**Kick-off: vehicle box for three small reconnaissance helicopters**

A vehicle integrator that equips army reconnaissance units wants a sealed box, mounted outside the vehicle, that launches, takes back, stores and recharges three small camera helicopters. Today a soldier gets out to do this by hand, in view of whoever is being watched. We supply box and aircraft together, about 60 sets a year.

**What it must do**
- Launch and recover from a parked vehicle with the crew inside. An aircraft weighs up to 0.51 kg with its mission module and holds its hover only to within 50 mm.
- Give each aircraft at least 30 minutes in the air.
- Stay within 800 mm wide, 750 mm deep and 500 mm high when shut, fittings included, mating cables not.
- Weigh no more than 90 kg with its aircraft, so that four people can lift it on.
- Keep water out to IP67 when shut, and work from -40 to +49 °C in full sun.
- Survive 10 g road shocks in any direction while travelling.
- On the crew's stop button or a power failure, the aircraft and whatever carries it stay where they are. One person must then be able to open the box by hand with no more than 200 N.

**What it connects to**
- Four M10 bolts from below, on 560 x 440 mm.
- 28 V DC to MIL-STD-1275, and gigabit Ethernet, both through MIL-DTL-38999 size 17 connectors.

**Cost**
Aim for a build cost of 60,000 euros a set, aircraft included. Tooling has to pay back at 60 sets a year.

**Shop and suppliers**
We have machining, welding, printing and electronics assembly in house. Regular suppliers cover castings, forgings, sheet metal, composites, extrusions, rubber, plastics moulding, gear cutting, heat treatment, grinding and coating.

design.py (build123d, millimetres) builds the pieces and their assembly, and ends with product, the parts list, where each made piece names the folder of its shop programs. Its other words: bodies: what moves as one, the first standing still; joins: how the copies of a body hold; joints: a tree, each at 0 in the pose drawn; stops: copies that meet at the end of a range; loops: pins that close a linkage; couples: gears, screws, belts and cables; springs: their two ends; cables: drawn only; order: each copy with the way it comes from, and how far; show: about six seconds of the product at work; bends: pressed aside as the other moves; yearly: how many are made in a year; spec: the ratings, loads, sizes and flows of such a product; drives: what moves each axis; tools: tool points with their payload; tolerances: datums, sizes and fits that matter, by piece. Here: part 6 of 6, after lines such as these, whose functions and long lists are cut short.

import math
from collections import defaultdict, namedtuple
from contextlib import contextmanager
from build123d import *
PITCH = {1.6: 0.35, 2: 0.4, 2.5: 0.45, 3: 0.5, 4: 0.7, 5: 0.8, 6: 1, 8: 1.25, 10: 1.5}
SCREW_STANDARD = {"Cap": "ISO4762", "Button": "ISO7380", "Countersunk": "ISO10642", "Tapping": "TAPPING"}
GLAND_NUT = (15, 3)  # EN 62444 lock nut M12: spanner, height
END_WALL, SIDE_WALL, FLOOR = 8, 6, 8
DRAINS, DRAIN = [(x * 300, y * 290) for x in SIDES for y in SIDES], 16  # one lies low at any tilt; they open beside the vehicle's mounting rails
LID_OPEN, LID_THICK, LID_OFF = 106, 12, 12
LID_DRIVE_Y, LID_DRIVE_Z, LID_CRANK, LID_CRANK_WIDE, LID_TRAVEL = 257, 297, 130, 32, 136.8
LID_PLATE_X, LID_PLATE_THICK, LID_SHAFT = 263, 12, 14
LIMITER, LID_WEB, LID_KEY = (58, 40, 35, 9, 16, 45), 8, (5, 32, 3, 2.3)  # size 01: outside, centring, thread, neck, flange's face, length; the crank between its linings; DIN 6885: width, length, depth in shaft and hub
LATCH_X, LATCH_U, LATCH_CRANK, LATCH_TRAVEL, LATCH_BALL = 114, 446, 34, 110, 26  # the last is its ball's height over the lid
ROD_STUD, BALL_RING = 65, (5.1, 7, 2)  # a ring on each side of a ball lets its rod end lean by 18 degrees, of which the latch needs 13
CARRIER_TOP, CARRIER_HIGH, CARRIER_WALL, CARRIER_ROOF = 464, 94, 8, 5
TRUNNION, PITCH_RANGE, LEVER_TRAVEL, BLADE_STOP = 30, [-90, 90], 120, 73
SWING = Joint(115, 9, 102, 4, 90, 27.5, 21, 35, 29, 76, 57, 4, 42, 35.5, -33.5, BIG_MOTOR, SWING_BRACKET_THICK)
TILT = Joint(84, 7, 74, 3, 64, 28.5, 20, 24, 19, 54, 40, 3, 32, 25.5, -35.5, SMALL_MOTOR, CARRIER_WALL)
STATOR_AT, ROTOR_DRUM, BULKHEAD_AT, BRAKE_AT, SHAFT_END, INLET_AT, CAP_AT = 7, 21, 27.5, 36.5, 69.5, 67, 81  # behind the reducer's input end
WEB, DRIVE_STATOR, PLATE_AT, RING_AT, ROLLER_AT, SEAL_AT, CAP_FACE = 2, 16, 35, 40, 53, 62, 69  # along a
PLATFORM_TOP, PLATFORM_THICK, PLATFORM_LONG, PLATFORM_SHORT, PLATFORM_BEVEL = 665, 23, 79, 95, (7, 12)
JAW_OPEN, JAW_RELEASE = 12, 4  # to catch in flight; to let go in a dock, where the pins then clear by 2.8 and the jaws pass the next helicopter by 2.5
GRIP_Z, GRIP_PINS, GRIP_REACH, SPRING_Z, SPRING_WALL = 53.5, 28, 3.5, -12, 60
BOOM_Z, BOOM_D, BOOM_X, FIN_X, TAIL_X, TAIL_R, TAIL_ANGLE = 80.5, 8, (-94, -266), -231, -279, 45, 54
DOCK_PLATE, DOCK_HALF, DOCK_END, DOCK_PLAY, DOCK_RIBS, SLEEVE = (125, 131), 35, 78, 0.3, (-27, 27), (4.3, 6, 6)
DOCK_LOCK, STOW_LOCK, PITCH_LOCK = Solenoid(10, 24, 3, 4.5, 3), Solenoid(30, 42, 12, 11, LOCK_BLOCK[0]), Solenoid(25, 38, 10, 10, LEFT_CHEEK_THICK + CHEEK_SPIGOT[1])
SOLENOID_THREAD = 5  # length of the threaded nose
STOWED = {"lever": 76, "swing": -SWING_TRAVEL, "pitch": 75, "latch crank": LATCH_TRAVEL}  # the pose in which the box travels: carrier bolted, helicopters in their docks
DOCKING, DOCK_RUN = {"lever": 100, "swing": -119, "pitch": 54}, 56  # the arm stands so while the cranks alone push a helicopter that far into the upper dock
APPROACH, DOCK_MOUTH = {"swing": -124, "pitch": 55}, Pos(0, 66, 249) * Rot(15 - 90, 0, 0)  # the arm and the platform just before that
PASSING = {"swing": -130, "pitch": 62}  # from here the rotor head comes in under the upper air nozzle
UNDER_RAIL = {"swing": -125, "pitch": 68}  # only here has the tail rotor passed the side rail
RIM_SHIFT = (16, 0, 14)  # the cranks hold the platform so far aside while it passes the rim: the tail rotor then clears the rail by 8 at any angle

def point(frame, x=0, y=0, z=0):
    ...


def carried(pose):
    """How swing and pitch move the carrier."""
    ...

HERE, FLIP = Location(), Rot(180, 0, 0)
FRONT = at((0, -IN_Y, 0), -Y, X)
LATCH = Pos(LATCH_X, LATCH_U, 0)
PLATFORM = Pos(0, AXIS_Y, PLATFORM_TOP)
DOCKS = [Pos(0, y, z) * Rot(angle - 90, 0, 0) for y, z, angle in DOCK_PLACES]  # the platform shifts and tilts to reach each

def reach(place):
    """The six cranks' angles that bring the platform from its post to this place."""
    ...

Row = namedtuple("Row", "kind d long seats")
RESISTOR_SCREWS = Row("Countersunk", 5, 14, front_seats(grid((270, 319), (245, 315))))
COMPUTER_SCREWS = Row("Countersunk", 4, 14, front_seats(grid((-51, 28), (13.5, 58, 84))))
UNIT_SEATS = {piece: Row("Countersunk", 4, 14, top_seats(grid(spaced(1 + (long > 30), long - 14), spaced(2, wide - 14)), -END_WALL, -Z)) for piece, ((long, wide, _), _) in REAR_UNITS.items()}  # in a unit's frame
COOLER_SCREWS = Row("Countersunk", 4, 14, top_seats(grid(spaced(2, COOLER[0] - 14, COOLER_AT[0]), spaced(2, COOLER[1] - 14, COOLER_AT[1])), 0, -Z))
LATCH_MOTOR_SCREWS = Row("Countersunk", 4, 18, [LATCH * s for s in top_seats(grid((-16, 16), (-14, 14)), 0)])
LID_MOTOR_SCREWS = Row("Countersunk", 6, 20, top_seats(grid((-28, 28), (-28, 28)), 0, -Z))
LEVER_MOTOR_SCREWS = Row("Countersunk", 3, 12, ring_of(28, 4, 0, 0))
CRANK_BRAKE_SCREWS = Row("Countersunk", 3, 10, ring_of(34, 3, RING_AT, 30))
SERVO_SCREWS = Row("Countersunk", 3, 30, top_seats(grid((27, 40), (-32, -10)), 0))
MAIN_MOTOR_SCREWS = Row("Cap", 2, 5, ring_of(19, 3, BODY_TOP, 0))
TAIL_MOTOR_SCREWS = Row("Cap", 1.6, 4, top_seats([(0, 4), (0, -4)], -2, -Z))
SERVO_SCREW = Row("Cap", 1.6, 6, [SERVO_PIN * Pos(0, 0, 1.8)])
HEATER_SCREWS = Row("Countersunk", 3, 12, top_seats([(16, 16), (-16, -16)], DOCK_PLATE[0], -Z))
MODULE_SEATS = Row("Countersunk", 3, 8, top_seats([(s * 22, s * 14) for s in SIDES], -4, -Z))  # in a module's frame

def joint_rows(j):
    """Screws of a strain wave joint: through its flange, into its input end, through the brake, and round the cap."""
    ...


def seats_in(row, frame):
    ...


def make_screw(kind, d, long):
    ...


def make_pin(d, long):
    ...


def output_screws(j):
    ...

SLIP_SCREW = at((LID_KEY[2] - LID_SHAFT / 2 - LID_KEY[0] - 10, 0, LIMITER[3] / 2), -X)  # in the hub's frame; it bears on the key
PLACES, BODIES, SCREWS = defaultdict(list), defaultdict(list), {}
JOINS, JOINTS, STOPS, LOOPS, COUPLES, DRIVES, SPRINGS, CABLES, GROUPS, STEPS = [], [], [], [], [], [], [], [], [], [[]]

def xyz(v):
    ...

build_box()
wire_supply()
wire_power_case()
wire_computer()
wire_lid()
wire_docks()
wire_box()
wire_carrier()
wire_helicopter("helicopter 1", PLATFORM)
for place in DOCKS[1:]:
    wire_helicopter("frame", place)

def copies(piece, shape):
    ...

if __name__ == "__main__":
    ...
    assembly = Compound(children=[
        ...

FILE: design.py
        *copies("Button screw M5x12", make_screw("Button", 5, 12)),  # Button screw M5x12
        *copies("Button screw M6x20", make_screw("Button", 6, 20)),  # Button screw M6x20
        *copies("Cap screw M1.6x4", make_screw("Cap", 1.6, 4)),  # Cap screw M1.6x4
        *copies("Cap screw M1.6x6", make_screw("Cap", 1.6, 6)),  # Cap screw M1.6x6
        *copies("Cap screw M2x5", make_screw("Cap", 2, 5)),  # Cap screw M2x5
        *copies("Cap screw M2x10", make_screw("Cap", 2, 10)),  # Cap screw M2x10
        *copies("Cap screw M2x12", make_screw("Cap", 2, 12)),  # Cap screw M2x12
        *copies("Cap screw M2.5x8", make_screw("Cap", 2.5, 8)),  # Cap screw M2.5x8

        *copies("Cap screw M3x6", make_screw("Cap", 3, 6)),  # Cap screw M3x6
        *copies("Cap screw M3x10", make_screw("Cap", 3, 10)),  # Cap screw M3x10
        *copies("Cap screw M3x12", make_screw("Cap", 3, 12)),  # Cap screw M3x12
        *copies("Cap screw M3x20", make_screw("Cap", 3, 20)),  # Cap screw M3x20
        *copies("Cap screw M3x25", make_screw("Cap", 3, 25)),  # Cap screw M3x25
        *copies("Cap screw M3x30", make_screw("Cap", 3, 30)),  # Cap screw M3x30
        *copies("Cap screw M4x12", make_screw("Cap", 4, 12)),  # Cap screw M4x12
        *copies("Cap screw M4x16", make_screw("Cap", 4, 16)),  # Cap screw M4x16
        *copies("Cap screw M4x35", make_screw("Cap", 4, 35)),  # Cap screw M4x35
        *copies("Cap screw M5x12", make_screw("Cap", 5, 12)),  # Cap screw M5x12
        *copies("Cap screw M5x16", make_screw("Cap", 5, 16)),  # Cap screw M5x16
        *copies("Cap screw M5x20", make_screw("Cap", 5, 20)),  # Cap screw M5x20
        *copies("Cap screw M5x25", make_screw("Cap", 5, 25)),  # Cap screw M5x25
        *copies("Cap screw M6x12", make_screw("Cap", 6, 12)),  # Cap screw M6x12
        *copies("Cap screw M8x20", make_screw("Cap", 8, 20)),  # Cap screw M8x20
        *copies("Countersunk screw M3x8", make_screw("Countersunk", 3, 8)),  # Countersunk screw M3x8
        *copies("Countersunk screw M3x10", make_screw("Countersunk", 3, 10)),  # Countersunk screw M3x10
        *copies("Countersunk screw M3x12", make_screw("Countersunk", 3, 12)),  # Countersunk screw M3x12
        *copies("Countersunk screw M3x14", make_screw("Countersunk", 3, 14)),  # Countersunk screw M3x14
        *copies("Countersunk screw M3x16", make_screw("Countersunk", 3, 16)),  # Countersunk screw M3x16
        *copies("Countersunk screw M3x25", make_screw("Countersunk", 3, 25)),  # Countersunk screw M3x25
        *copies("Countersunk screw M3x30", make_screw("Countersunk", 3, 30)),  # Countersunk screw M3x30
        *copies("Countersunk screw M4x14", make_screw("Countersunk", 4, 14)),  # Countersunk screw M4x14
        *copies("Countersunk screw M4x16", make_screw("Countersunk", 4, 16)),  # Countersunk screw M4x16
        *copies("Countersunk screw M4x18", make_screw("Countersunk", 4, 18)),  # Countersunk screw M4x18
        *copies("Countersunk screw M5x10", make_screw("Countersunk", 5, 10)),  # Countersunk screw M5x10
        *copies("Countersunk screw M5x14", make_screw("Countersunk", 5, 14)),  # Countersunk screw M5x14
        *copies("Countersunk screw M5x20", make_screw("Countersunk", 5, 20)),  # Countersunk screw M5x20
        *copies("Countersunk screw M5x30", make_screw("Countersunk", 5, 30)),  # Countersunk screw M5x30
        *copies("Countersunk screw M5x35", make_screw("Countersunk", 5, 35)),  # Countersunk screw M5x35
        *copies("Countersunk screw M6x20", make_screw("Countersunk", 6, 20)),  # Countersunk screw M6x20
        *copies("Countersunk screw M6x25", make_screw("Countersunk", 6, 25)),  # Countersunk screw M6x25
        *copies("Countersunk screw M8x20", make_screw("Countersunk", 8, 20)),  # Countersunk screw M8x20
        *copies("Countersunk screw M8x30", make_screw("Countersunk", 8, 30)),  # Countersunk screw M8x30
        *copies("Dowel 1.5x8", make_pin(1.5, 8)),  # Dowel 1.5x8
        *copies("Dowel 2x6", make_pin(2, 6)),  # Dowel 2x6
        *copies("Dowel 2x18", make_pin(2, 18)),  # Dowel 2x18
        *copies("Dowel 2.5x16", make_pin(2.5, 16)),  # Dowel 2.5x16
        *copies("Dowel 3x16", make_pin(3, 16)),  # Dowel 3x16
        *copies("Dowel 3x20", make_pin(3, 20)),  # Dowel 3x20
        *copies("Dowel 4x6", make_pin(4, 6)),  # Dowel 4x6
        *copies("Dowel 4x18", make_pin(4, 18)),  # Dowel 4x18
        *copies("Dowel 4x32", make_pin(4, 32)),  # Dowel 4x32
        *copies("Dowel 5x24", make_pin(5, 24)),  # Dowel 5x24
        *copies("Dowel 6x35", make_pin(6, 35)),  # Dowel 6x35
        *copies("Dowel 6x45", make_pin(6, 45)),  # Dowel 6x45
        *copies("Dowel 8x28", make_pin(8, 28)),  # Dowel 8x28
        *copies("Dowel 10x50", make_pin(10, 50)),  # Dowel 10x50
        *copies("Tapping screw 2.2x6.5", make_screw("Tapping", 2.2, 6.5)),  # Tapping screw 2.2x6.5
    ])

ALU, STAINLESS = "aluminium 6061-T6", "stainless steel 303"
BLACK, SLATE, GREY, BRIGHT, DARK, BLUE_GREY = "#26262b anodised", "#566064 anodised", "#a9a5a5 anodised", "stainless steel", "#2b2c31 plastic", "#8590a8 paint"
BIG_NAME, SMALL_NAME = "frameless torque motor 85 x 13, bore 51, 1.4 N m", "frameless torque motor 60 x 10, bore 33, 0.5 N m"
SWING_NAME, TILT_NAME = "strain wave reducer, hollow unit 25, 100 to 1, 67 N m, bore 29", "strain wave reducer, hollow unit 17, 100 to 1, 24 N m, bore 19"
PLANETARY, ROLLER = "planetary reducer set 10 to 1, 15 N m, 76 x 13, output shaft 18 with serration DIN 5481 12 x 14", "crossed roller bearing 25 x 41 x 8, split outer ring, 3.83 kN"
BRAKE, ROD_END = "spring-applied holding brake 1 N m, 24 V, D bore 8, 56 x 24", "female rod end M5, right-hand, bore 5, 5.3 kN"
LID_MOTOR = "self-locking worm gear motor 24 V 60 W, 30 N m, 7 rpm, with encoder and CAN controller, inputs for reversing and for an end switch"
LATCH_MOTOR = "self-locking flat worm gear motor 24 V 12 W, 2.5 N m, 20 rpm, with encoder, CAN controller and hexagon socket in the worm"
LEVER_MOTOR = "planetary gear motor 36 mm, 24 V 15 W, 4 N m, 15 rpm, with encoder and CAN controller"
SERVO = "CAN bus servo 24 V, 3 N m, with magnetic encoder"
MAIN_MOTOR, TAIL_MOTOR = "brushless outrunner motor 3106, 380 KV, 11.1 V 60 W, bore 4, with magnetic angle sensor", "brushless outrunner motor 1104, 4000 KV, 11.1 V 10 W, shaft 1.5"
SWASHPLATE, LINEAR_SERVO = "model helicopter swashplate, 120 degrees, bore 4, with centre ball, ball bearing, two driving links and three servo links", "linear servo 5 V, 8 N, 4 mm stroke"
FEATHER_BEARING = "model helicopter feathering bearing, two radial rows and a thrust row, 2 x 5 x 7, 250 N"
CRANK_BRAKE_NAME = "spring-applied holding brake 0.5 N m, 24 V, D bore 10, 44 x 17"
DOCK_SOLENOID, STOW_SOLENOID = "solenoid bolt 24 V 6 W, 10 x 24, bolt 3, stroke 4.5, locked without power", "sealed solenoid bolt 24 V 30 W, 30 x 42, hardened bolt 12, stroke 11, locked without power, with position switch"
PITCH_SOLENOID = "sealed solenoid bolt 24 V 20 W, 25 x 38, hardened bolt 10, stroke 10, locked without power, with position switch"


def made(folder, material, finish):
    return {"folder": folder, "material": material, "finish": finish}


def bought(name, material, finish, grams, threads=None):
    return {"bought": name, "material": material, "finish": finish, "grams": grams, **({"threads": threads} if threads else {})}


def threads(row, grip, frame=HERE):
    """The tapped holes of a bought unit, for screws that first pass through grip."""
    return [{"male": False, "d": row.d, "pitch": PITCH[row.d], "from": xyz(point(s, z=-grip)), "to": xyz(point(s, z=-row.long - 1))} for s in seats_in(row, frame)]


def male_thread(d, pitch, start, end):
    return [{"male": True, "d": d, "pitch": pitch, "from": [0, 0, start], "to": [0, 0, end]}]


def show(*moves):
    """Each move names what changes; every other driven joint holds its place."""
    pose, scenes = dict.fromkeys((d["joint"] for d in DRIVES), 0), []
    for seconds, change in moves:
        pose = {**pose, **change}
        scenes.append({"move": pose, "seconds": seconds})
    return scenes


def cranks(angle, lean=0):
    """All six cranks at one angle; lean adds to the front pair."""
    return {f"crank {n}": angle + (lean if n < 3 else 0) for n in range(1, 7)}


def rotors(turns):
    return {"main rotor 1": 360 * turns, "tail rotor 1": 720 * turns}


def servos(collective, cyclic=0):
    return {f"servo {k}": collective + cyclic * share for k, share in zip((1, 2, 3), (0.5, -1, 0.5))}


def aside(x, y, z):
    return reach(Pos(x, y, z) * PLATFORM)


def before_dock(back):
    return reach(carried(DOCKING).inverse() * DOCKS[0] * Pos(0, 0, -back))


def dock_bolts(drawn):
    return dict.fromkeys(("front lock", "rear lock"), DOCK_LOCK.stroke * drawn)


def stow_bolts(drawn):
    return {"stow lock": STOW_LOCK.stroke * drawn, "pitch lock": PITCH_LOCK.stroke * drawn}


product = {
    "name": "Launch and recovery box for three reconnaissance helicopters",
    "yearly": 60,
    "pieces": {
        "Floor": made("floor", ALU, BLACK),
        "Front wall": made("front_wall", ALU, BLACK),
        "Rear wall": made("rear_wall", ALU, BLACK),
        "Side wall": made("side_wall", ALU, BLACK),
        "Side rail": made("side_rail", ALU, BLACK),
        "End rail": made("end_rail", ALU, BLACK),
        "Deck": made("deck", ALU, BLACK),
        "Hinge block": made("hinge_block", ALU, BLACK),
        "Lid knuckle": made("lid_knuckle", ALU, BLACK),
        "Lid bracket": made("lid_bracket", ALU, BLACK),
        "Lid link": made("lid_link", ALU, BLACK),
        "Lid crank": made("lid_crank", ALU, BLACK),
        "Lid motor plate": made("lid_motor_plate", ALU, BLACK),
        "Lid stop": made("lid_stop", ALU, BLACK),
        "Latch hook": made("latch_hook", ALU, BLACK),
        "Hook bracket": made("hook_bracket", ALU, BLACK),
        "Latch cover": made("latch_cover", ALU, BLACK),
        "Keeper": made("keeper", ALU, BLACK),
        "Right arm": made("right_arm", ALU, BLACK),
        "Left arm": made("left_arm", ALU, BLACK),
        "Arm cover": made("arm_cover", ALU, BLACK),
        "Cross bar": made("cross_bar", ALU, BLACK),
        "Swing bracket": made("swing_bracket", ALU, BLACK),
        "Left bracket": made("left_bracket", ALU, BLACK),
        "Arm stop": made("arm_stop", ALU, BLACK),
        "Swing housing": made("swing_housing", ALU, BLACK),
        "Pitch housing": made("pitch_housing", ALU, BLACK),
        "Swing cap": made("swing_cap", ALU, BLACK),
        "Pitch cap": made("pitch_cap", ALU, BLACK),
        "Carrier": made("carrier", ALU, BLACK),
        "Carrier cover": made("carrier_cover", ALU, BLACK),
        "Cheek": made("cheek", ALU, BLACK),
        "Left cheek": made("left_cheek", ALU, BLACK),
        "Post": made("post", ALU, BLACK),
        "Lock block": made("lock_block", ALU, BLACK),
        "Lock eye": made("lock_eye", ALU, BLACK),
        "Saddle": made("saddle", ALU, BLACK),
        "Lever": made("lever", ALU, BLACK),
        "Shaft cap": made("shaft_cap", ALU, BLACK),
        "Drum": made("drum", ALU, BLACK),
        "Drum cap": made("drum_cap", ALU, BLACK),
        "Left crank": made("left_crank", ALU, BLACK),
        "Right crank": made("right_crank", ALU, BLACK),
        "Strut": made("strut", ALU, BLACK),
        "Strut plug": made("strut_plug", ALU, BLACK),
        "Harness clamp": made("harness_clamp", ALU, BLACK),
        "Dock rib": made("dock_rib", ALU, BLACK),
        "Power case": made("power_case", ALU, BLACK),
        "Power case lid": made("power_lid", ALU, BLACK),
        "Charger case": made("charger_case", ALU, BLACK),
        "Rotor hub": made("rotor_hub", ALU, BLACK),
        "Blade grip": made("blade_grip", ALU, BLACK),
        "Boom": made("boom", ALU, BLACK),
        "Lid": made("lid", ALU, SLATE),
        "Seal retainer": made("seal_retainer", ALU, SLATE),
        "Sun shield": made("sun_shield", "aluminium 5052-H32", "#e4e1d6 paint"),
        "Platform": made("platform", ALU, GREY),
        "Driven jaw": made("driven_jaw", ALU, GREY),
        "Following jaw": made("following_jaw", ALU, GREY),
        "Gripper frame": made("gripper_frame", ALU, GREY),
        "Charger case lid": made("charger_lid", ALU, GREY),
        "Gear plate": made("gear_plate", ALU, "plain aluminium"),
        "Rotor cup": made("rotor_cup", ALU, "plain aluminium"),
        "Swing rotor shaft": made("swing_rotor_shaft", ALU, "plain aluminium"),
        "Pitch rotor shaft": made("pitch_rotor_shaft", ALU, "plain aluminium"),
        "Output hub": made("output_hub", "stainless steel 420", "ground steel"),
        "Top rail": made("top_rail", ALU, "plain aluminium"),
        "Handle bracket": made("handle_bracket", STAINLESS, BRIGHT),
        "Pivot cap": made("pivot_cap", "stainless steel 304", BRIGHT),
        "Latch crank": made("latch_crank", STAINLESS, BRIGHT),
        "Stub axle": made("stub_axle", STAINLESS, BRIGHT),
        "Trunnion": made("trunnion", STAINLESS, BRIGHT),
        "Lever shaft": made("lever_shaft", STAINLESS, BRIGHT),
        "Drive shaft": made("drive_shaft", STAINLESS, BRIGHT),
        "Mast": made("mast", STAINLESS, BRIGHT),
        "Knuckle": made("knuckle", STAINLESS, "blackened steel"),
        "Cross": made("cross", STAINLESS, "blackened steel"),
        "Fork": made("fork", "phosphor bronze", "blackened steel"),
        "Handle": made("handle", "stainless steel 304", BRIGHT),
        "Jaw spring": made("jaw_spring", "stainless steel 304", BRIGHT),
        "Main blade": made("main_blade", "PA6-GF30", DARK),
        "Airframe": made("airframe", "ASA", BLUE_GREY),
        "Belly": made("belly", "ASA", BLUE_GREY),
        "Tail cone": made("tail_cone", "ASA", BLUE_GREY),
        "Nose": made("nose", "ASA", BLUE_GREY),
        "Sensor head": made("sensor_head", "ASA", BLUE_GREY),
        "Fin": made("fin", "ASA", BLUE_GREY),
        "Gripper housing": made("gripper_housing", "ASA", DARK),
        "Plug cover": made("plug_cover", "ASA", DARK),
        "Lever pad": made("lever_pad", "ASA", DARK),
        "Dock": made("dock", "ASA", DARK),
        "Tail rotor": made("tail_rotor", "ASA", DARK),
        "Tail mount": made("tail_mount", "ASA", DARK),
        "Stop pad": made("stop_pad", "rubber EPDM", "black rubber"),
        "Post pad": made("post_pad", "rubber EPDM", "black rubber"),
        "Jaw pad": made("jaw_pad", "rubber EPDM", "black rubber"),
        "Power case gasket": made("power_gasket", "rubber EPDM", "black rubber"),
        "Charger case gasket": made("charger_gasket", "rubber EPDM", "black rubber"),
        "Servo board": made("servo_board", "FR4", "green"),
        "Power board": made("power_board", "FR4", "green"),
        "Flight board": made("flight_board", "FR4", "black"),
        "Stator 85": bought(BIG_NAME, "laminated silicon steel", "steel", 164),
        "Windings 85": bought(BIG_NAME, "copper, potted", "copper", 168),
        "Rotor 85": bought(BIG_NAME, "steel ring with neodymium magnets", "nickel", 120),
        "Stator 60": bought(SMALL_NAME, "laminated silicon steel", "steel", 68),
        "Windings 60": bought(SMALL_NAME, "copper, potted", "copper", 70),
        "Rotor 60": bought(SMALL_NAME, "steel ring with neodymium magnets", "nickel", 54),
        "Swing reducer housing": bought(SWING_NAME, "alloy steel", "grey steel", 1428),
        "Swing reducer output": bought(SWING_NAME, "bearing steel", BRIGHT, 420, threads(output_screws(SWING), 0)),
        "Swing reducer input": bought(SWING_NAME, "alloy steel", BRIGHT, 200, threads(joint_rows(SWING)[1], ROTOR_DRUM)),
        "Pitch reducer housing": bought(TILT_NAME, "alloy steel", "grey steel", 680),
        "Pitch reducer output": bought(TILT_NAME, "bearing steel", BRIGHT, 200, threads(output_screws(TILT), 0)),
        "Pitch reducer input": bought(TILT_NAME, "alloy steel", BRIGHT, 120, threads(joint_rows(TILT)[1], ROTOR_DRUM)),
        "Ring gear": bought(PLANETARY, "alloy steel", "grey steel", 220),
        "Planet carrier": bought(PLANETARY, "alloy steel", BRIGHT, 172),
        "Sun gear": bought(PLANETARY, "alloy steel", BRIGHT, 5),
        "Crossed roller outer ring": bought(ROLLER, "bearing steel", "ground steel", 29),
        "Crossed roller inner ring": bought(ROLLER, "bearing steel", "ground steel", 21),
        "Brake": bought(BRAKE, "steel", "zinc steel", 330),
        "Brake disc": bought(BRAKE, "steel", "steel", 35),
        "Crank brake": bought(CRANK_BRAKE_NAME, "steel", "zinc steel", 115, threads(CRANK_BRAKE_SCREWS, RING_AT - PLATE_AT)),
        "Crank brake disc": bought(CRANK_BRAKE_NAME, "steel", "steel", 12),
        "Dock solenoid": bought(DOCK_SOLENOID, "steel and copper", "zinc steel", 10),
        "Dock bolt": bought(DOCK_SOLENOID, "stainless steel", BRIGHT, 2),
        "Stow solenoid": bought(STOW_SOLENOID, "steel and copper", "zinc steel", 175, male_thread(20, 1.5, STOW_LOCK.nose, STOW_LOCK.nose - SOLENOID_THREAD)),
        "Stow bolt": bought(STOW_SOLENOID, "hardened steel", BRIGHT, 46),
        "Pitch solenoid": bought(PITCH_SOLENOID, "steel and copper", "zinc steel", 110, male_thread(16, 1.5, PITCH_LOCK.nose, PITCH_LOCK.nose - SOLENOID_THREAD)),
        "Pitch bolt": bought(PITCH_SOLENOID, "hardened steel", BRIGHT, 35),
        "Lid motor": bought(LID_MOTOR, "die-cast aluminium", "black paint", 2100, threads(LID_MOTOR_SCREWS, LID_PLATE_THICK)),
        "Lid motor shaft": bought(LID_MOTOR, "steel", BRIGHT, 480),
        "Latch motor": bought(LATCH_MOTOR, "die-cast zinc", "zinc steel", 210, threads(LATCH_MOTOR_SCREWS, LID_THICK, LATCH)),
        "Latch motor shaft": bought(LATCH_MOTOR, "steel", BRIGHT, 40),
        "Lever motor": bought(LEVER_MOTOR, "steel", "zinc steel", 400, threads(LEVER_MOTOR_SCREWS, CARRIER_WALL)),
        "Lever motor shaft": bought(LEVER_MOTOR, "steel", BRIGHT, 22),
        "Gripper servo": bought(SERVO, "aluminium", BLACK, 70, threads(SERVO_SCREWS, PLATFORM_THICK)),
        "Gripper servo shaft": bought(SERVO, "steel", BRIGHT, 12),
        "Main motor": bought(MAIN_MOTOR, "steel and copper", "copper", 30, threads(MAIN_MOTOR_SCREWS, 3)),
        "Main motor bell": bought(MAIN_MOTOR, "steel", "blackened steel", 22),
        "Tail motor": bought(TAIL_MOTOR, "steel and copper", "copper", 3, threads(TAIL_MOTOR_SCREWS, 2)),
        "Tail motor bell": bought(TAIL_MOTOR, "steel", "blackened steel", 2.5),
        "Linear servo": bought(LINEAR_SERVO, "nylon", "black plastic", 2.3),
        "Servo rod": bought(LINEAR_SERVO, "stainless steel", BRIGHT, 1.3, threads(SERVO_SCREW, 3.6)),
        "Feathering bearing inner": bought(FEATHER_BEARING, "stainless steel", BRIGHT, 0.4),
        "Feathering bearing outer": bought(FEATHER_BEARING, "stainless steel", BRIGHT, 0.5),
        "Link sleeve": bought("flanged brass sleeve 1.7 x 2.5 x 3.6 for a pitch link", "brass", "nickel", 0.1),
        "Swashplate ring": bought(SWASHPLATE, "aluminium", BLACK, 2.5),
        "Swashplate hub": bought(SWASHPLATE, "aluminium", BLACK, 2.5),
        "Pitch link": bought(SWASHPLATE, "acetal", "black plastic", 0.15),
        "Swashplate ball": bought(SWASHPLATE, "stainless steel", BRIGHT, 0.8),
        "Guide link": bought(SWASHPLATE, "acetal", "black plastic", 0.1),
        "Servo link": bought(SWASHPLATE, "acetal", "black plastic", 0.1),
        "Link ball": bought(SWASHPLATE, "brass", "nickel", 0.1),
        "Battery": bought("lithium battery 11.1 V 3.3 Ah, silicon-anode cells, with protection board, thermistor and 40 C heating film", "lithium cells in foil", "black plastic", 120),
        "Speed controller": bought("dual brushless speed controller 11.1 V, 15 A and 6 A, field-oriented, with angle sensor input, 22 x 24", "FR4 and aluminium", "black plastic", 6),
        "Video processor": bought("video processor module 11.1 V 4 W, five camera ports with 5 V supply, H.265, USB and UART, 32 x 44", "FR4 and aluminium", "plain aluminium", 11),
        "Heat sink": bought("pin-fin heat sink 28 x 28 x 12 with thermal adhesive, 7 K/W at 1 m/s", "aluminium", BLACK, 7.6),
        "Video radio": bought("mesh radio module 11.1 V 3 W, 2.4 GHz, 20 Mbit/s, USB, 28 x 47", "FR4 and aluminium", "plain aluminium", 12),
        "Satellite receiver": bought("satellite receiver with patch aerial and compass, 5 V 0.2 W, 14 x 14", "ceramic and FR4", BLUE_GREY, 4),
        "Daylight camera": bought("daylight camera module 5 V 0.5 W, 11 mm barrel", "glass and plastic", "black plastic", 2),
        "Thermal camera": bought("thermal camera module 5 V 0.3 W, 11 mm barrel", "germanium and plastic", "black plastic", 2),
        "Tracking camera": bought("infrared tracking camera 5 V 1 W, global shutter, single-pair Ethernet", "glass and aluminium", "black plastic", 14),
        "Whip aerial": bought("whip aerial 60 mm, 1 mm wire", "steel wire", "blackened steel", 0.4),
        "Contact pad": bought("gold-plated contact pad 5 x 2, 5 A", "brass", "gold", 0.3),
        "Spring contact": bought("spring-loaded ball contact 6 mm, 5 A", "brass", "gold", 1.3),
        "Fan heater": bought("PTC fan heater 24 V 20 W with thermostat and thermal fuse, 40 x 40 x 20", "PBT", "black plastic", 40, threads(HEATER_SCREWS, DOCK_PLATE[1] - DOCK_PLATE[0])),
        "Battery cooler": bought("sealed thermoelectric air cooler 24 V 100 W with hot plate, blower and thermostat, 25 W at 45 K, 2 l/s, hose spigots 16", "aluminium", "plain aluminium", 900, threads(COOLER_SCREWS, FLOOR)),
        "Duct cap": bought("push-on end cap for 16 mm tube", "rubber EPDM", "black rubber", 1.5),
        "Charger": bought("lithium charger module 28 V in, 12.6 V 4.5 A out, switched over CAN", "aluminium", "plain aluminium", 90, threads(MODULE_SEATS, 4)),
        "Radio": bought("mesh radio module 28 V 8 W", "aluminium", "plain aluminium", 170, threads(MODULE_SEATS, 4)),
        "Ethernet switch": bought("gigabit Ethernet switch module, 4 ports, 28 V 3 W", "aluminium", "plain aluminium", 70, threads(MODULE_SEATS, 4)),
        "Vision computer": bought("sealed vision computer 28 V 25 W, with two CAN buses, gigabit and single-pair Ethernet, four outputs and two inputs", "aluminium", BLACK, 520, threads(COMPUTER_SCREWS, END_WALL, FRONT)),
        "Input filter": bought("MIL-STD-1275 input filter 28 V 50 A, with reverse polarity guard and breakers of 50 and 20 A", "aluminium", "plain aluminium", 260, threads(UNIT_SEATS["Input filter"], END_WALL)),
        "Contactor": bought("sealed DC contactor 50 A, coil 18 to 36 V, with mirror contact", "ceramic and nylon", "black plastic", 115, threads(UNIT_SEATS["Contactor"], END_WALL)),
        "Safety relay": bought("sealed safety relay 18 to 36 V, two channels, with contactor monitor, reset, timed output and status output", "PBT", "yellow plastic", 150, threads(UNIT_SEATS["Safety relay"], END_WALL)),
        "Precharge resistor": bought("aluminium-clad resistor 47 ohm 25 W", "aluminium", "plain aluminium", 25, threads(UNIT_SEATS["Precharge resistor"], END_WALL)),
        "Edge relay": bought("sealed safety edge relay 18 to 36 V, monitored 8k2 input, reversing contact", "PBT", "yellow plastic", 60, threads(UNIT_SEATS["Edge relay"], END_WALL)),
        "Braking resistor": bought("braking resistor 4.7 ohm 100 W with chopper, flat case", "aluminium", "plain aluminium", 170, threads(RESISTOR_SCREWS, END_WALL, FRONT)),
        "Power socket": bought("sealed flange socket with gasket, MIL-DTL-38999 size 17, 6 poles of 23 A", "aluminium", "nickel", 45),
        "Data socket": bought("sealed flange socket with gasket, MIL-DTL-38999 size 17, gigabit Ethernet", "aluminium", "nickel", 40),
        "Stop socket": bought("sealed panel socket, 6 poles, 5 A", "aluminium", "nickel", 22, male_thread(16, 1.5, 0, -12)),
        "Vent": bought("membrane vent M12 x 1.5, IP68", "aluminium", "nickel", 10, male_thread(12, 1.5, 0, -12)),
        "Aerial socket": bought("TNC bulkhead socket, 50 ohm", "aluminium", "nickel", 14, male_thread(12, 1.5, 0, -12)),
        "Carrier socket": bought("sealed flange socket with gasket, MIL-DTL-38999 size 17, insert 17-20: 4 poles of 23 A and 16 of 5 A", "aluminium", "nickel", 42, male_thread(30.2, 2.54, 6, 21)),
        "Gland M12": bought("brass cable gland M12 x 1.5, cable 3 to 6.5 mm, IP68", "brass", "nickel", 13, male_thread(12, 1.5, 0, -6)),
        "Gland nut": bought("brass lock nut M12 x 1.5 for cable gland", "brass", "nickel", 2, [{**male_thread(12, 1.5, 0, GLAND_NUT[1])[0], "male": False}]),
        "Gland M16": bought("brass cable gland M16 x 1.5, cable 5 to 9 mm, IP68", "brass", "nickel", 21, male_thread(16, 1.5, 0, -6)),
        "Gland M20": bought("brass cable gland M20 x 1.5, cable 7 to 13 mm, IP68", "brass", "nickel", 38, male_thread(20, 1.5, 0, -7)),
        "Cable clip": bought("cable tie mount 19 x 19 for bonding, with tie", "nylon", "black plastic", 1),
        "Brake plug": bought("wire-to-wire plug and socket, 2 poles of 1 A, pitch 1.25", "nylon", "white plastic", 0.2),
        "Sleeve": bought("round spacer 4.3 x 6 x 6", "stainless steel", BRIGHT, 0.65),
        "Elbow plug": bought("sealed screw-on plug, MIL-DTL-38999 size 17, insert 17-20: 4 poles of 23 A and 16 of 5 A", "aluminium", "nickel", 65, [{**male_thread(30.2, 2.54, 6, 21)[0], "male": False}]),
        "Plug boot": bought("heat-shrink elbow boot for 12 mm cable", "rubber", "black rubber", 15),
        "Lid seal": bought("spliced P-profile seal, 15 mm bulb, with a pinch-sensing switch strip in it, 8k2", "rubber EPDM", "black rubber", 370),
        "Shaft seal": bought("rotary shaft seal 28 x 40 x 7, type A, nbr", "rubber NBR", "black rubber", 8),
        "O-ring": {"bought": "ORING 90x1.5"},
        "Encoder magnet": {"bought": "MAGNET 6x2.5"},
        "Bush 8x10": bought("flanged plain bush 8 x 10 x 10, flange 15, plastic", "filled pa6 with solid lubricant", DARK, 0.55),
        "Cable bush": bought("push-in cable bush 6 x 8 x 10, flange 11", "nylon", "black plastic", 0.3),
        "Bush 8x15": bought("flanged plain bush 8 x 10 x 15, flange 15, plastic", "filled pa6 with solid lubricant", DARK, 0.75),
        "Bush 10x15": bought("flanged plain bush 10 x 12 x 15, flange 18, plastic", "filled pa6 with solid lubricant", DARK, 0.95),
        "Latch bush": bought("flanged plain bush 20 x 26 x 15, flange 32 x 3, solid bronze, greased", "tin bronze", "nickel", 36),
        "Cheek bush": bought("flanged plain bush 20 x 23 x 16.5, flange 30 x 1.5, ISO 3547, wrapped, PTFE-lined, 250 MPa static", "tin-plated steel, PTFE-lined", "nickel", 16),
        "Slip hub": bought("friction torque limiter size 01, 58 x 45, 6 to 60 N m, bore 14 with keyway: hub with lining", "steel", "zinc steel", 390, male_thread(LIMITER[2], 1.5, LIMITER[5], LIMITER[4] + LID_WEB) + threads(Row("Cap", 5, 9, [SLIP_SCREW]), 0)),
        "Slip nut": bought("friction torque limiter size 01, 58 x 45: lining, pressure plate, disc springs and locked nut, set to 30 N m", "steel", "zinc steel", 170, [{**male_thread(LIMITER[2], 1.5, LIMITER[5], LIMITER[4] + LID_WEB + 11)[0], "male": False}]),
        "Parallel key": bought("parallel key DIN6885 A 5 x 5 x 32, steel C45", "steel C45", "bright steel", 6),
        "Set screw M5x10": {"bought": "ISO4026 M5x10", "finish": BRIGHT},
        "Screw plug": bought("screw plug DIN908 M12x1.5 with captive seal, hexagon socket 6", "stainless steel", BRIGHT, 13, male_thread(12, 1.5, 0, -12)),
        "Lid switch": bought("inductive switch M8 x 1, 18 long, 10 to 30 V, 2 mm on all metals, IP67", "stainless steel", BRIGHT, 6, male_thread(8, 1, 3, -15)),
        "Shield spacer": bought("round spacer 4.3 x 8 x 18", "aluminium", "plain aluminium", 1.7),
        "Drain valve": bought("flush one-way drain valve M16 x 1.5, IP67 from outside", "stainless steel", BRIGHT, 8, male_thread(DRAIN, 1.5, FLOOR, 0)),
        "Shoulder screw": bought("shoulder screw 8 x 16, M6, ISO 7379, 12.9", "alloy steel 12.9", "zinc steel", 13.5, male_thread(6, 1, -2.6, -11)),
        "Rod end": bought(ROD_END, "zinc steel", "zinc steel", 12.2, threads(Row("Cap", 5, 10, [Pos(0, 0, -27) * FLIP]), 0)),
        "Rod end ball": bought(ROD_END, "bearing steel", "chrome", 3.8),
        "Latch rod": {"bought": f"ROD M5x{ROD_STUD}", "finish": "stainless steel"},
        "Lock nut": {"bought": "ISO4035 M5", "finish": "stainless steel"},
        "Mounting nut": bought("sealed blind press nut M10 with knurled shank, 8 mm plate", "stainless steel", BRIGHT, 27, threads(Row("Cap", 10, 16, [FLIP]), 0)),
        "Washer M4": bought("large washer M4, ISO 7093", "stainless steel", "blackened steel", 0.8),
        "Washer M5": bought("mudguard washer 5.3 x 20 x 1.5", "stainless steel", "blackened steel", 3.4),
        "Lever spacer": bought("distance ring 15 x 19 x 3", "stainless steel", BRIGHT, 2.5),
        "Ball ring": bought("distance ring 5.1 x 7 x 2", "stainless steel", BRIGHT, 0.28),
        "Board spacer": bought("round spacer 2.7 x 5 x 3", "aluminium", "plain aluminium", 0.1),
        # Machine screws go in with medium thread lock
        **{name: {"bought": f"{SCREW_STANDARD[row.kind]} {name.split()[-1]}", "finish": "blackened steel" if row.kind == "Button" else BRIGHT} for name, row in SCREWS.items()},
        **{name: {"bought": name.replace("Dowel", "ISO2338"), "material": "stainless steel A1", "finish": BRIGHT} for name in PLACES if name.startswith("Dowel")},
        **{name: {"bought": f"BEARING {name.split()[1]}"} for name in PLACES if name.startswith("Bearing")},
    },
    "bodies": dict(BODIES),
    "joins": JOINS,
    "joints": JOINTS,
    "stops": STOPS,
    "loops": LOOPS,
    "couples": COUPLES,
    "drives": DRIVES,
    "springs": SPRINGS,
    "bends": [["Lid seal-1", f"{rail} rail-{n}"] for rail in ("End", "Side") for n in (1, 2)],
    "tools": [{"on": "Platform-1", "at": xyz(point(PLATFORM, z=GRIP_Z)), "payload_kg": 0.51}],
    "tolerances": {"together": [["Left arm", "Trunnion"]]},  # their four dowel holes are reamed through both at assembly
    # Supply: 28 V DC (MIL-STD-1275) from the vehicle, by the power socket to the input filter, which feeds two rails.
    # Motor rail, 28 V, 35 A rated and 50 A peak, on 6 mm2: through two contactors in series to the power board. The safety relay feeds their coils.
    #   It drops both for either channel of the crew's stop button (stop socket), closes them only on a reset and if both mirror contacts show them
    #   open, and closes the second after the precharge resistor across it has filled the capacitors. All eight brakes then bite.
    #   Cranks 1 to 3 and 4 to 6, 11 A rated and 24 A peak each, fuses 20 A, 2.5 mm2 in the harness: six servo boards with their motors and brakes;
    #   carrier, 6 A, fuse 7.5 A, two cores of 0.34 mm2 each way in the harness: pitch servo board and brake, lever motor, and by the coiled lead the gripper servo;
    #   swing, 6 A, fuse 10 A, 1 mm2: swing servo board and brake, and the braking resistor;
    #   lid, 4 A, fuse 7.5 A, 0.75 mm2: lid and latch motor, the lid switch and the edge relay. The strip in the seal drops the edge relay, whose contact
    #   makes the lid motor open at once, whatever the computer asks. Without power the lid is lifted by hand, with 145 N, against its slip hub.
    #   Cranks and arm do not run fast together.
    # Logic rail, 28 V 14 A, on 2.5 mm2, never switched: the safety relay, and on the power board
    #   computer, fuse 5 A; docks, 8.6 A, fuse 15 A, 1.5 mm2: chargers, radio, Ethernet switch, and either the three fan heaters or the battery cooler;
    #   sensors, fuse 5 A: four switches that the computer works, for the two stow bolts and each dock's two bolts; a 5 V converter for the tracking camera;
    #   and the keep-alive line, which runs beside the CAN pair to the controller and encoder chip of every servo board.
    # Signals: one screened cable joins the computer to the power board, which passes them on in each branch's cable. CAN A goes to the eight servo boards,
    #   the lever motor and the gripper servo, and CAN B to the lid and latch motors and the chargers; each ends in 120 ohm in its two last plugs. The
    #   tracking camera's Ethernet pair comes down the coiled lead and the harness. The computer's four outputs work the bolts, and its two inputs read
    #   the stow bolts' switches and the motor rail. Its second cable takes Ethernet to the switch, which also serves the radio and the data socket.
    # The carrier's plug: four poles of 23 A for the cranks; of its sixteen of 5 A, four for the carrier's branch, ten for the signal plug, two for screens.
    # A stop leaves the encoders counting turns. If the supply fails, the keep-alive capacitor gives 0.5 s, in which the brakes stop the rotors and each
    #   board stores its count; a braked rotor's angle is read again at power-up. Post, arm stop, stow lock and lid switch are the references.
    # Each charger feeds one dock's two contacts, and is switched over CAN, two of the three at a time; a battery's own board refuses charge above 45 C, and the cooler keeps it at 40.
    # Helicopter: 11.1 V battery, 6 A rated and 10 A peak, by a plug and the flight board's main switch to the speed controller (both motors, and the
    #   main motor's angle sensor) and a 5 V converter for the three servos and the satellite receiver; by a second switch to the video processor (five
    #   cameras and the video radio, whose coaxial feed runs through the boom to the whip aerial). Docked, it switches itself off and only charges;
    #   switching its charger off and on wakes it.
    "cables": CABLES,
    "order": GROUPS + STEPS[0],
    "show": show(
        # Launch, a turn of cyclic pitch, and the catch
        (0.5, {**cranks(65), **rotors(0.5)}),
        (0.2, {"gripper": JAW_OPEN, **servos(1), **rotors(1)}),
        (0.6, {"helicopter 1": 150, **cranks(55, 15), **servos(0.8, 1), **rotors(2)}),
        (0.6, {"helicopter 1": 0, **cranks(65), **servos(0), **rotors(3)}),
        (0.2, {"gripper": 0, **rotors(3.25)}),
        # The lever lines up the blades, and the platform dodges the rim
        (0.4, {**cranks(0), "latch crank": LATCH_TRAVEL, **stow_bolts(True)}),
        (0.3, {"lever": BLADE_STOP + 1}),
        (0.15, {**rotors(3), "tail rotor 1": 2160 + TAIL_ANGLE}),
        (0.15, {"lever": DOCKING["lever"]}),
        (0.1, aside(0, 0, RIM_SHIFT[2])),
        (0.3, {"swing": -25, "pitch": 10, **aside(*RIM_SHIFT)}),
        (0.5, {"swing": -115, "pitch": 80}),
        (0.1, UNDER_RAIL),
        (0.05, aside(0, 0, RIM_SHIFT[2])),
        (0.05, cranks(0)),
        (0.05, PASSING),
        (0.1, {**APPROACH, **dock_bolts(True)}),
        (0.05, aside(0, 0, RIM_SHIFT[2])),
        # It stores the helicopter in the upper dock, lets go, and fetches it again
        (0.15, reach(carried(APPROACH).inverse() * DOCK_MOUTH)),
        (0.1, {**DOCKING, **before_dock(DOCK_RUN)}),
        *((0.06, before_dock(back)) for back in range(DOCK_RUN - 8, -1, -8)),
        (0.1, dock_bolts(False)),
        (0.1, {"gripper": JAW_RELEASE}),
        *((0.1, {**before_dock(back), "helicopter 1": back}) for back in (8, 16, 8, 0)),
        (0.1, {"gripper": 0}),
        (0.1, dock_bolts(True)),
        *((0.06, before_dock(back)) for back in range(8, DOCK_RUN + 1, 8)),
        # It parks and locks, and the lid shuts
        (0.1, {**APPROACH, **reach(carried(APPROACH).inverse() * DOCK_MOUTH)}),
        (0.15, {**aside(0, 0, RIM_SHIFT[2]), **dock_bolts(False)}),
        (0.1, cranks(0)),
        (0.1, PASSING),
        (0.2, STOWED),
        (0.8, {"lid crank": LID_TRAVEL, **stow_bolts(False)}),
        (0.2, {"latch crank": 0}),
    ),
    "spec": {"grams": 79000, "volts": 28, "ip": 67, "celsius": [-40, 49], "use": "vehicle, outdoor", "hot": {f"{piece}-{n}": celsius for piece, celsius in (("Fan heater", 60), ("Battery", 40)) for n in (1, 2, 3)}},
}
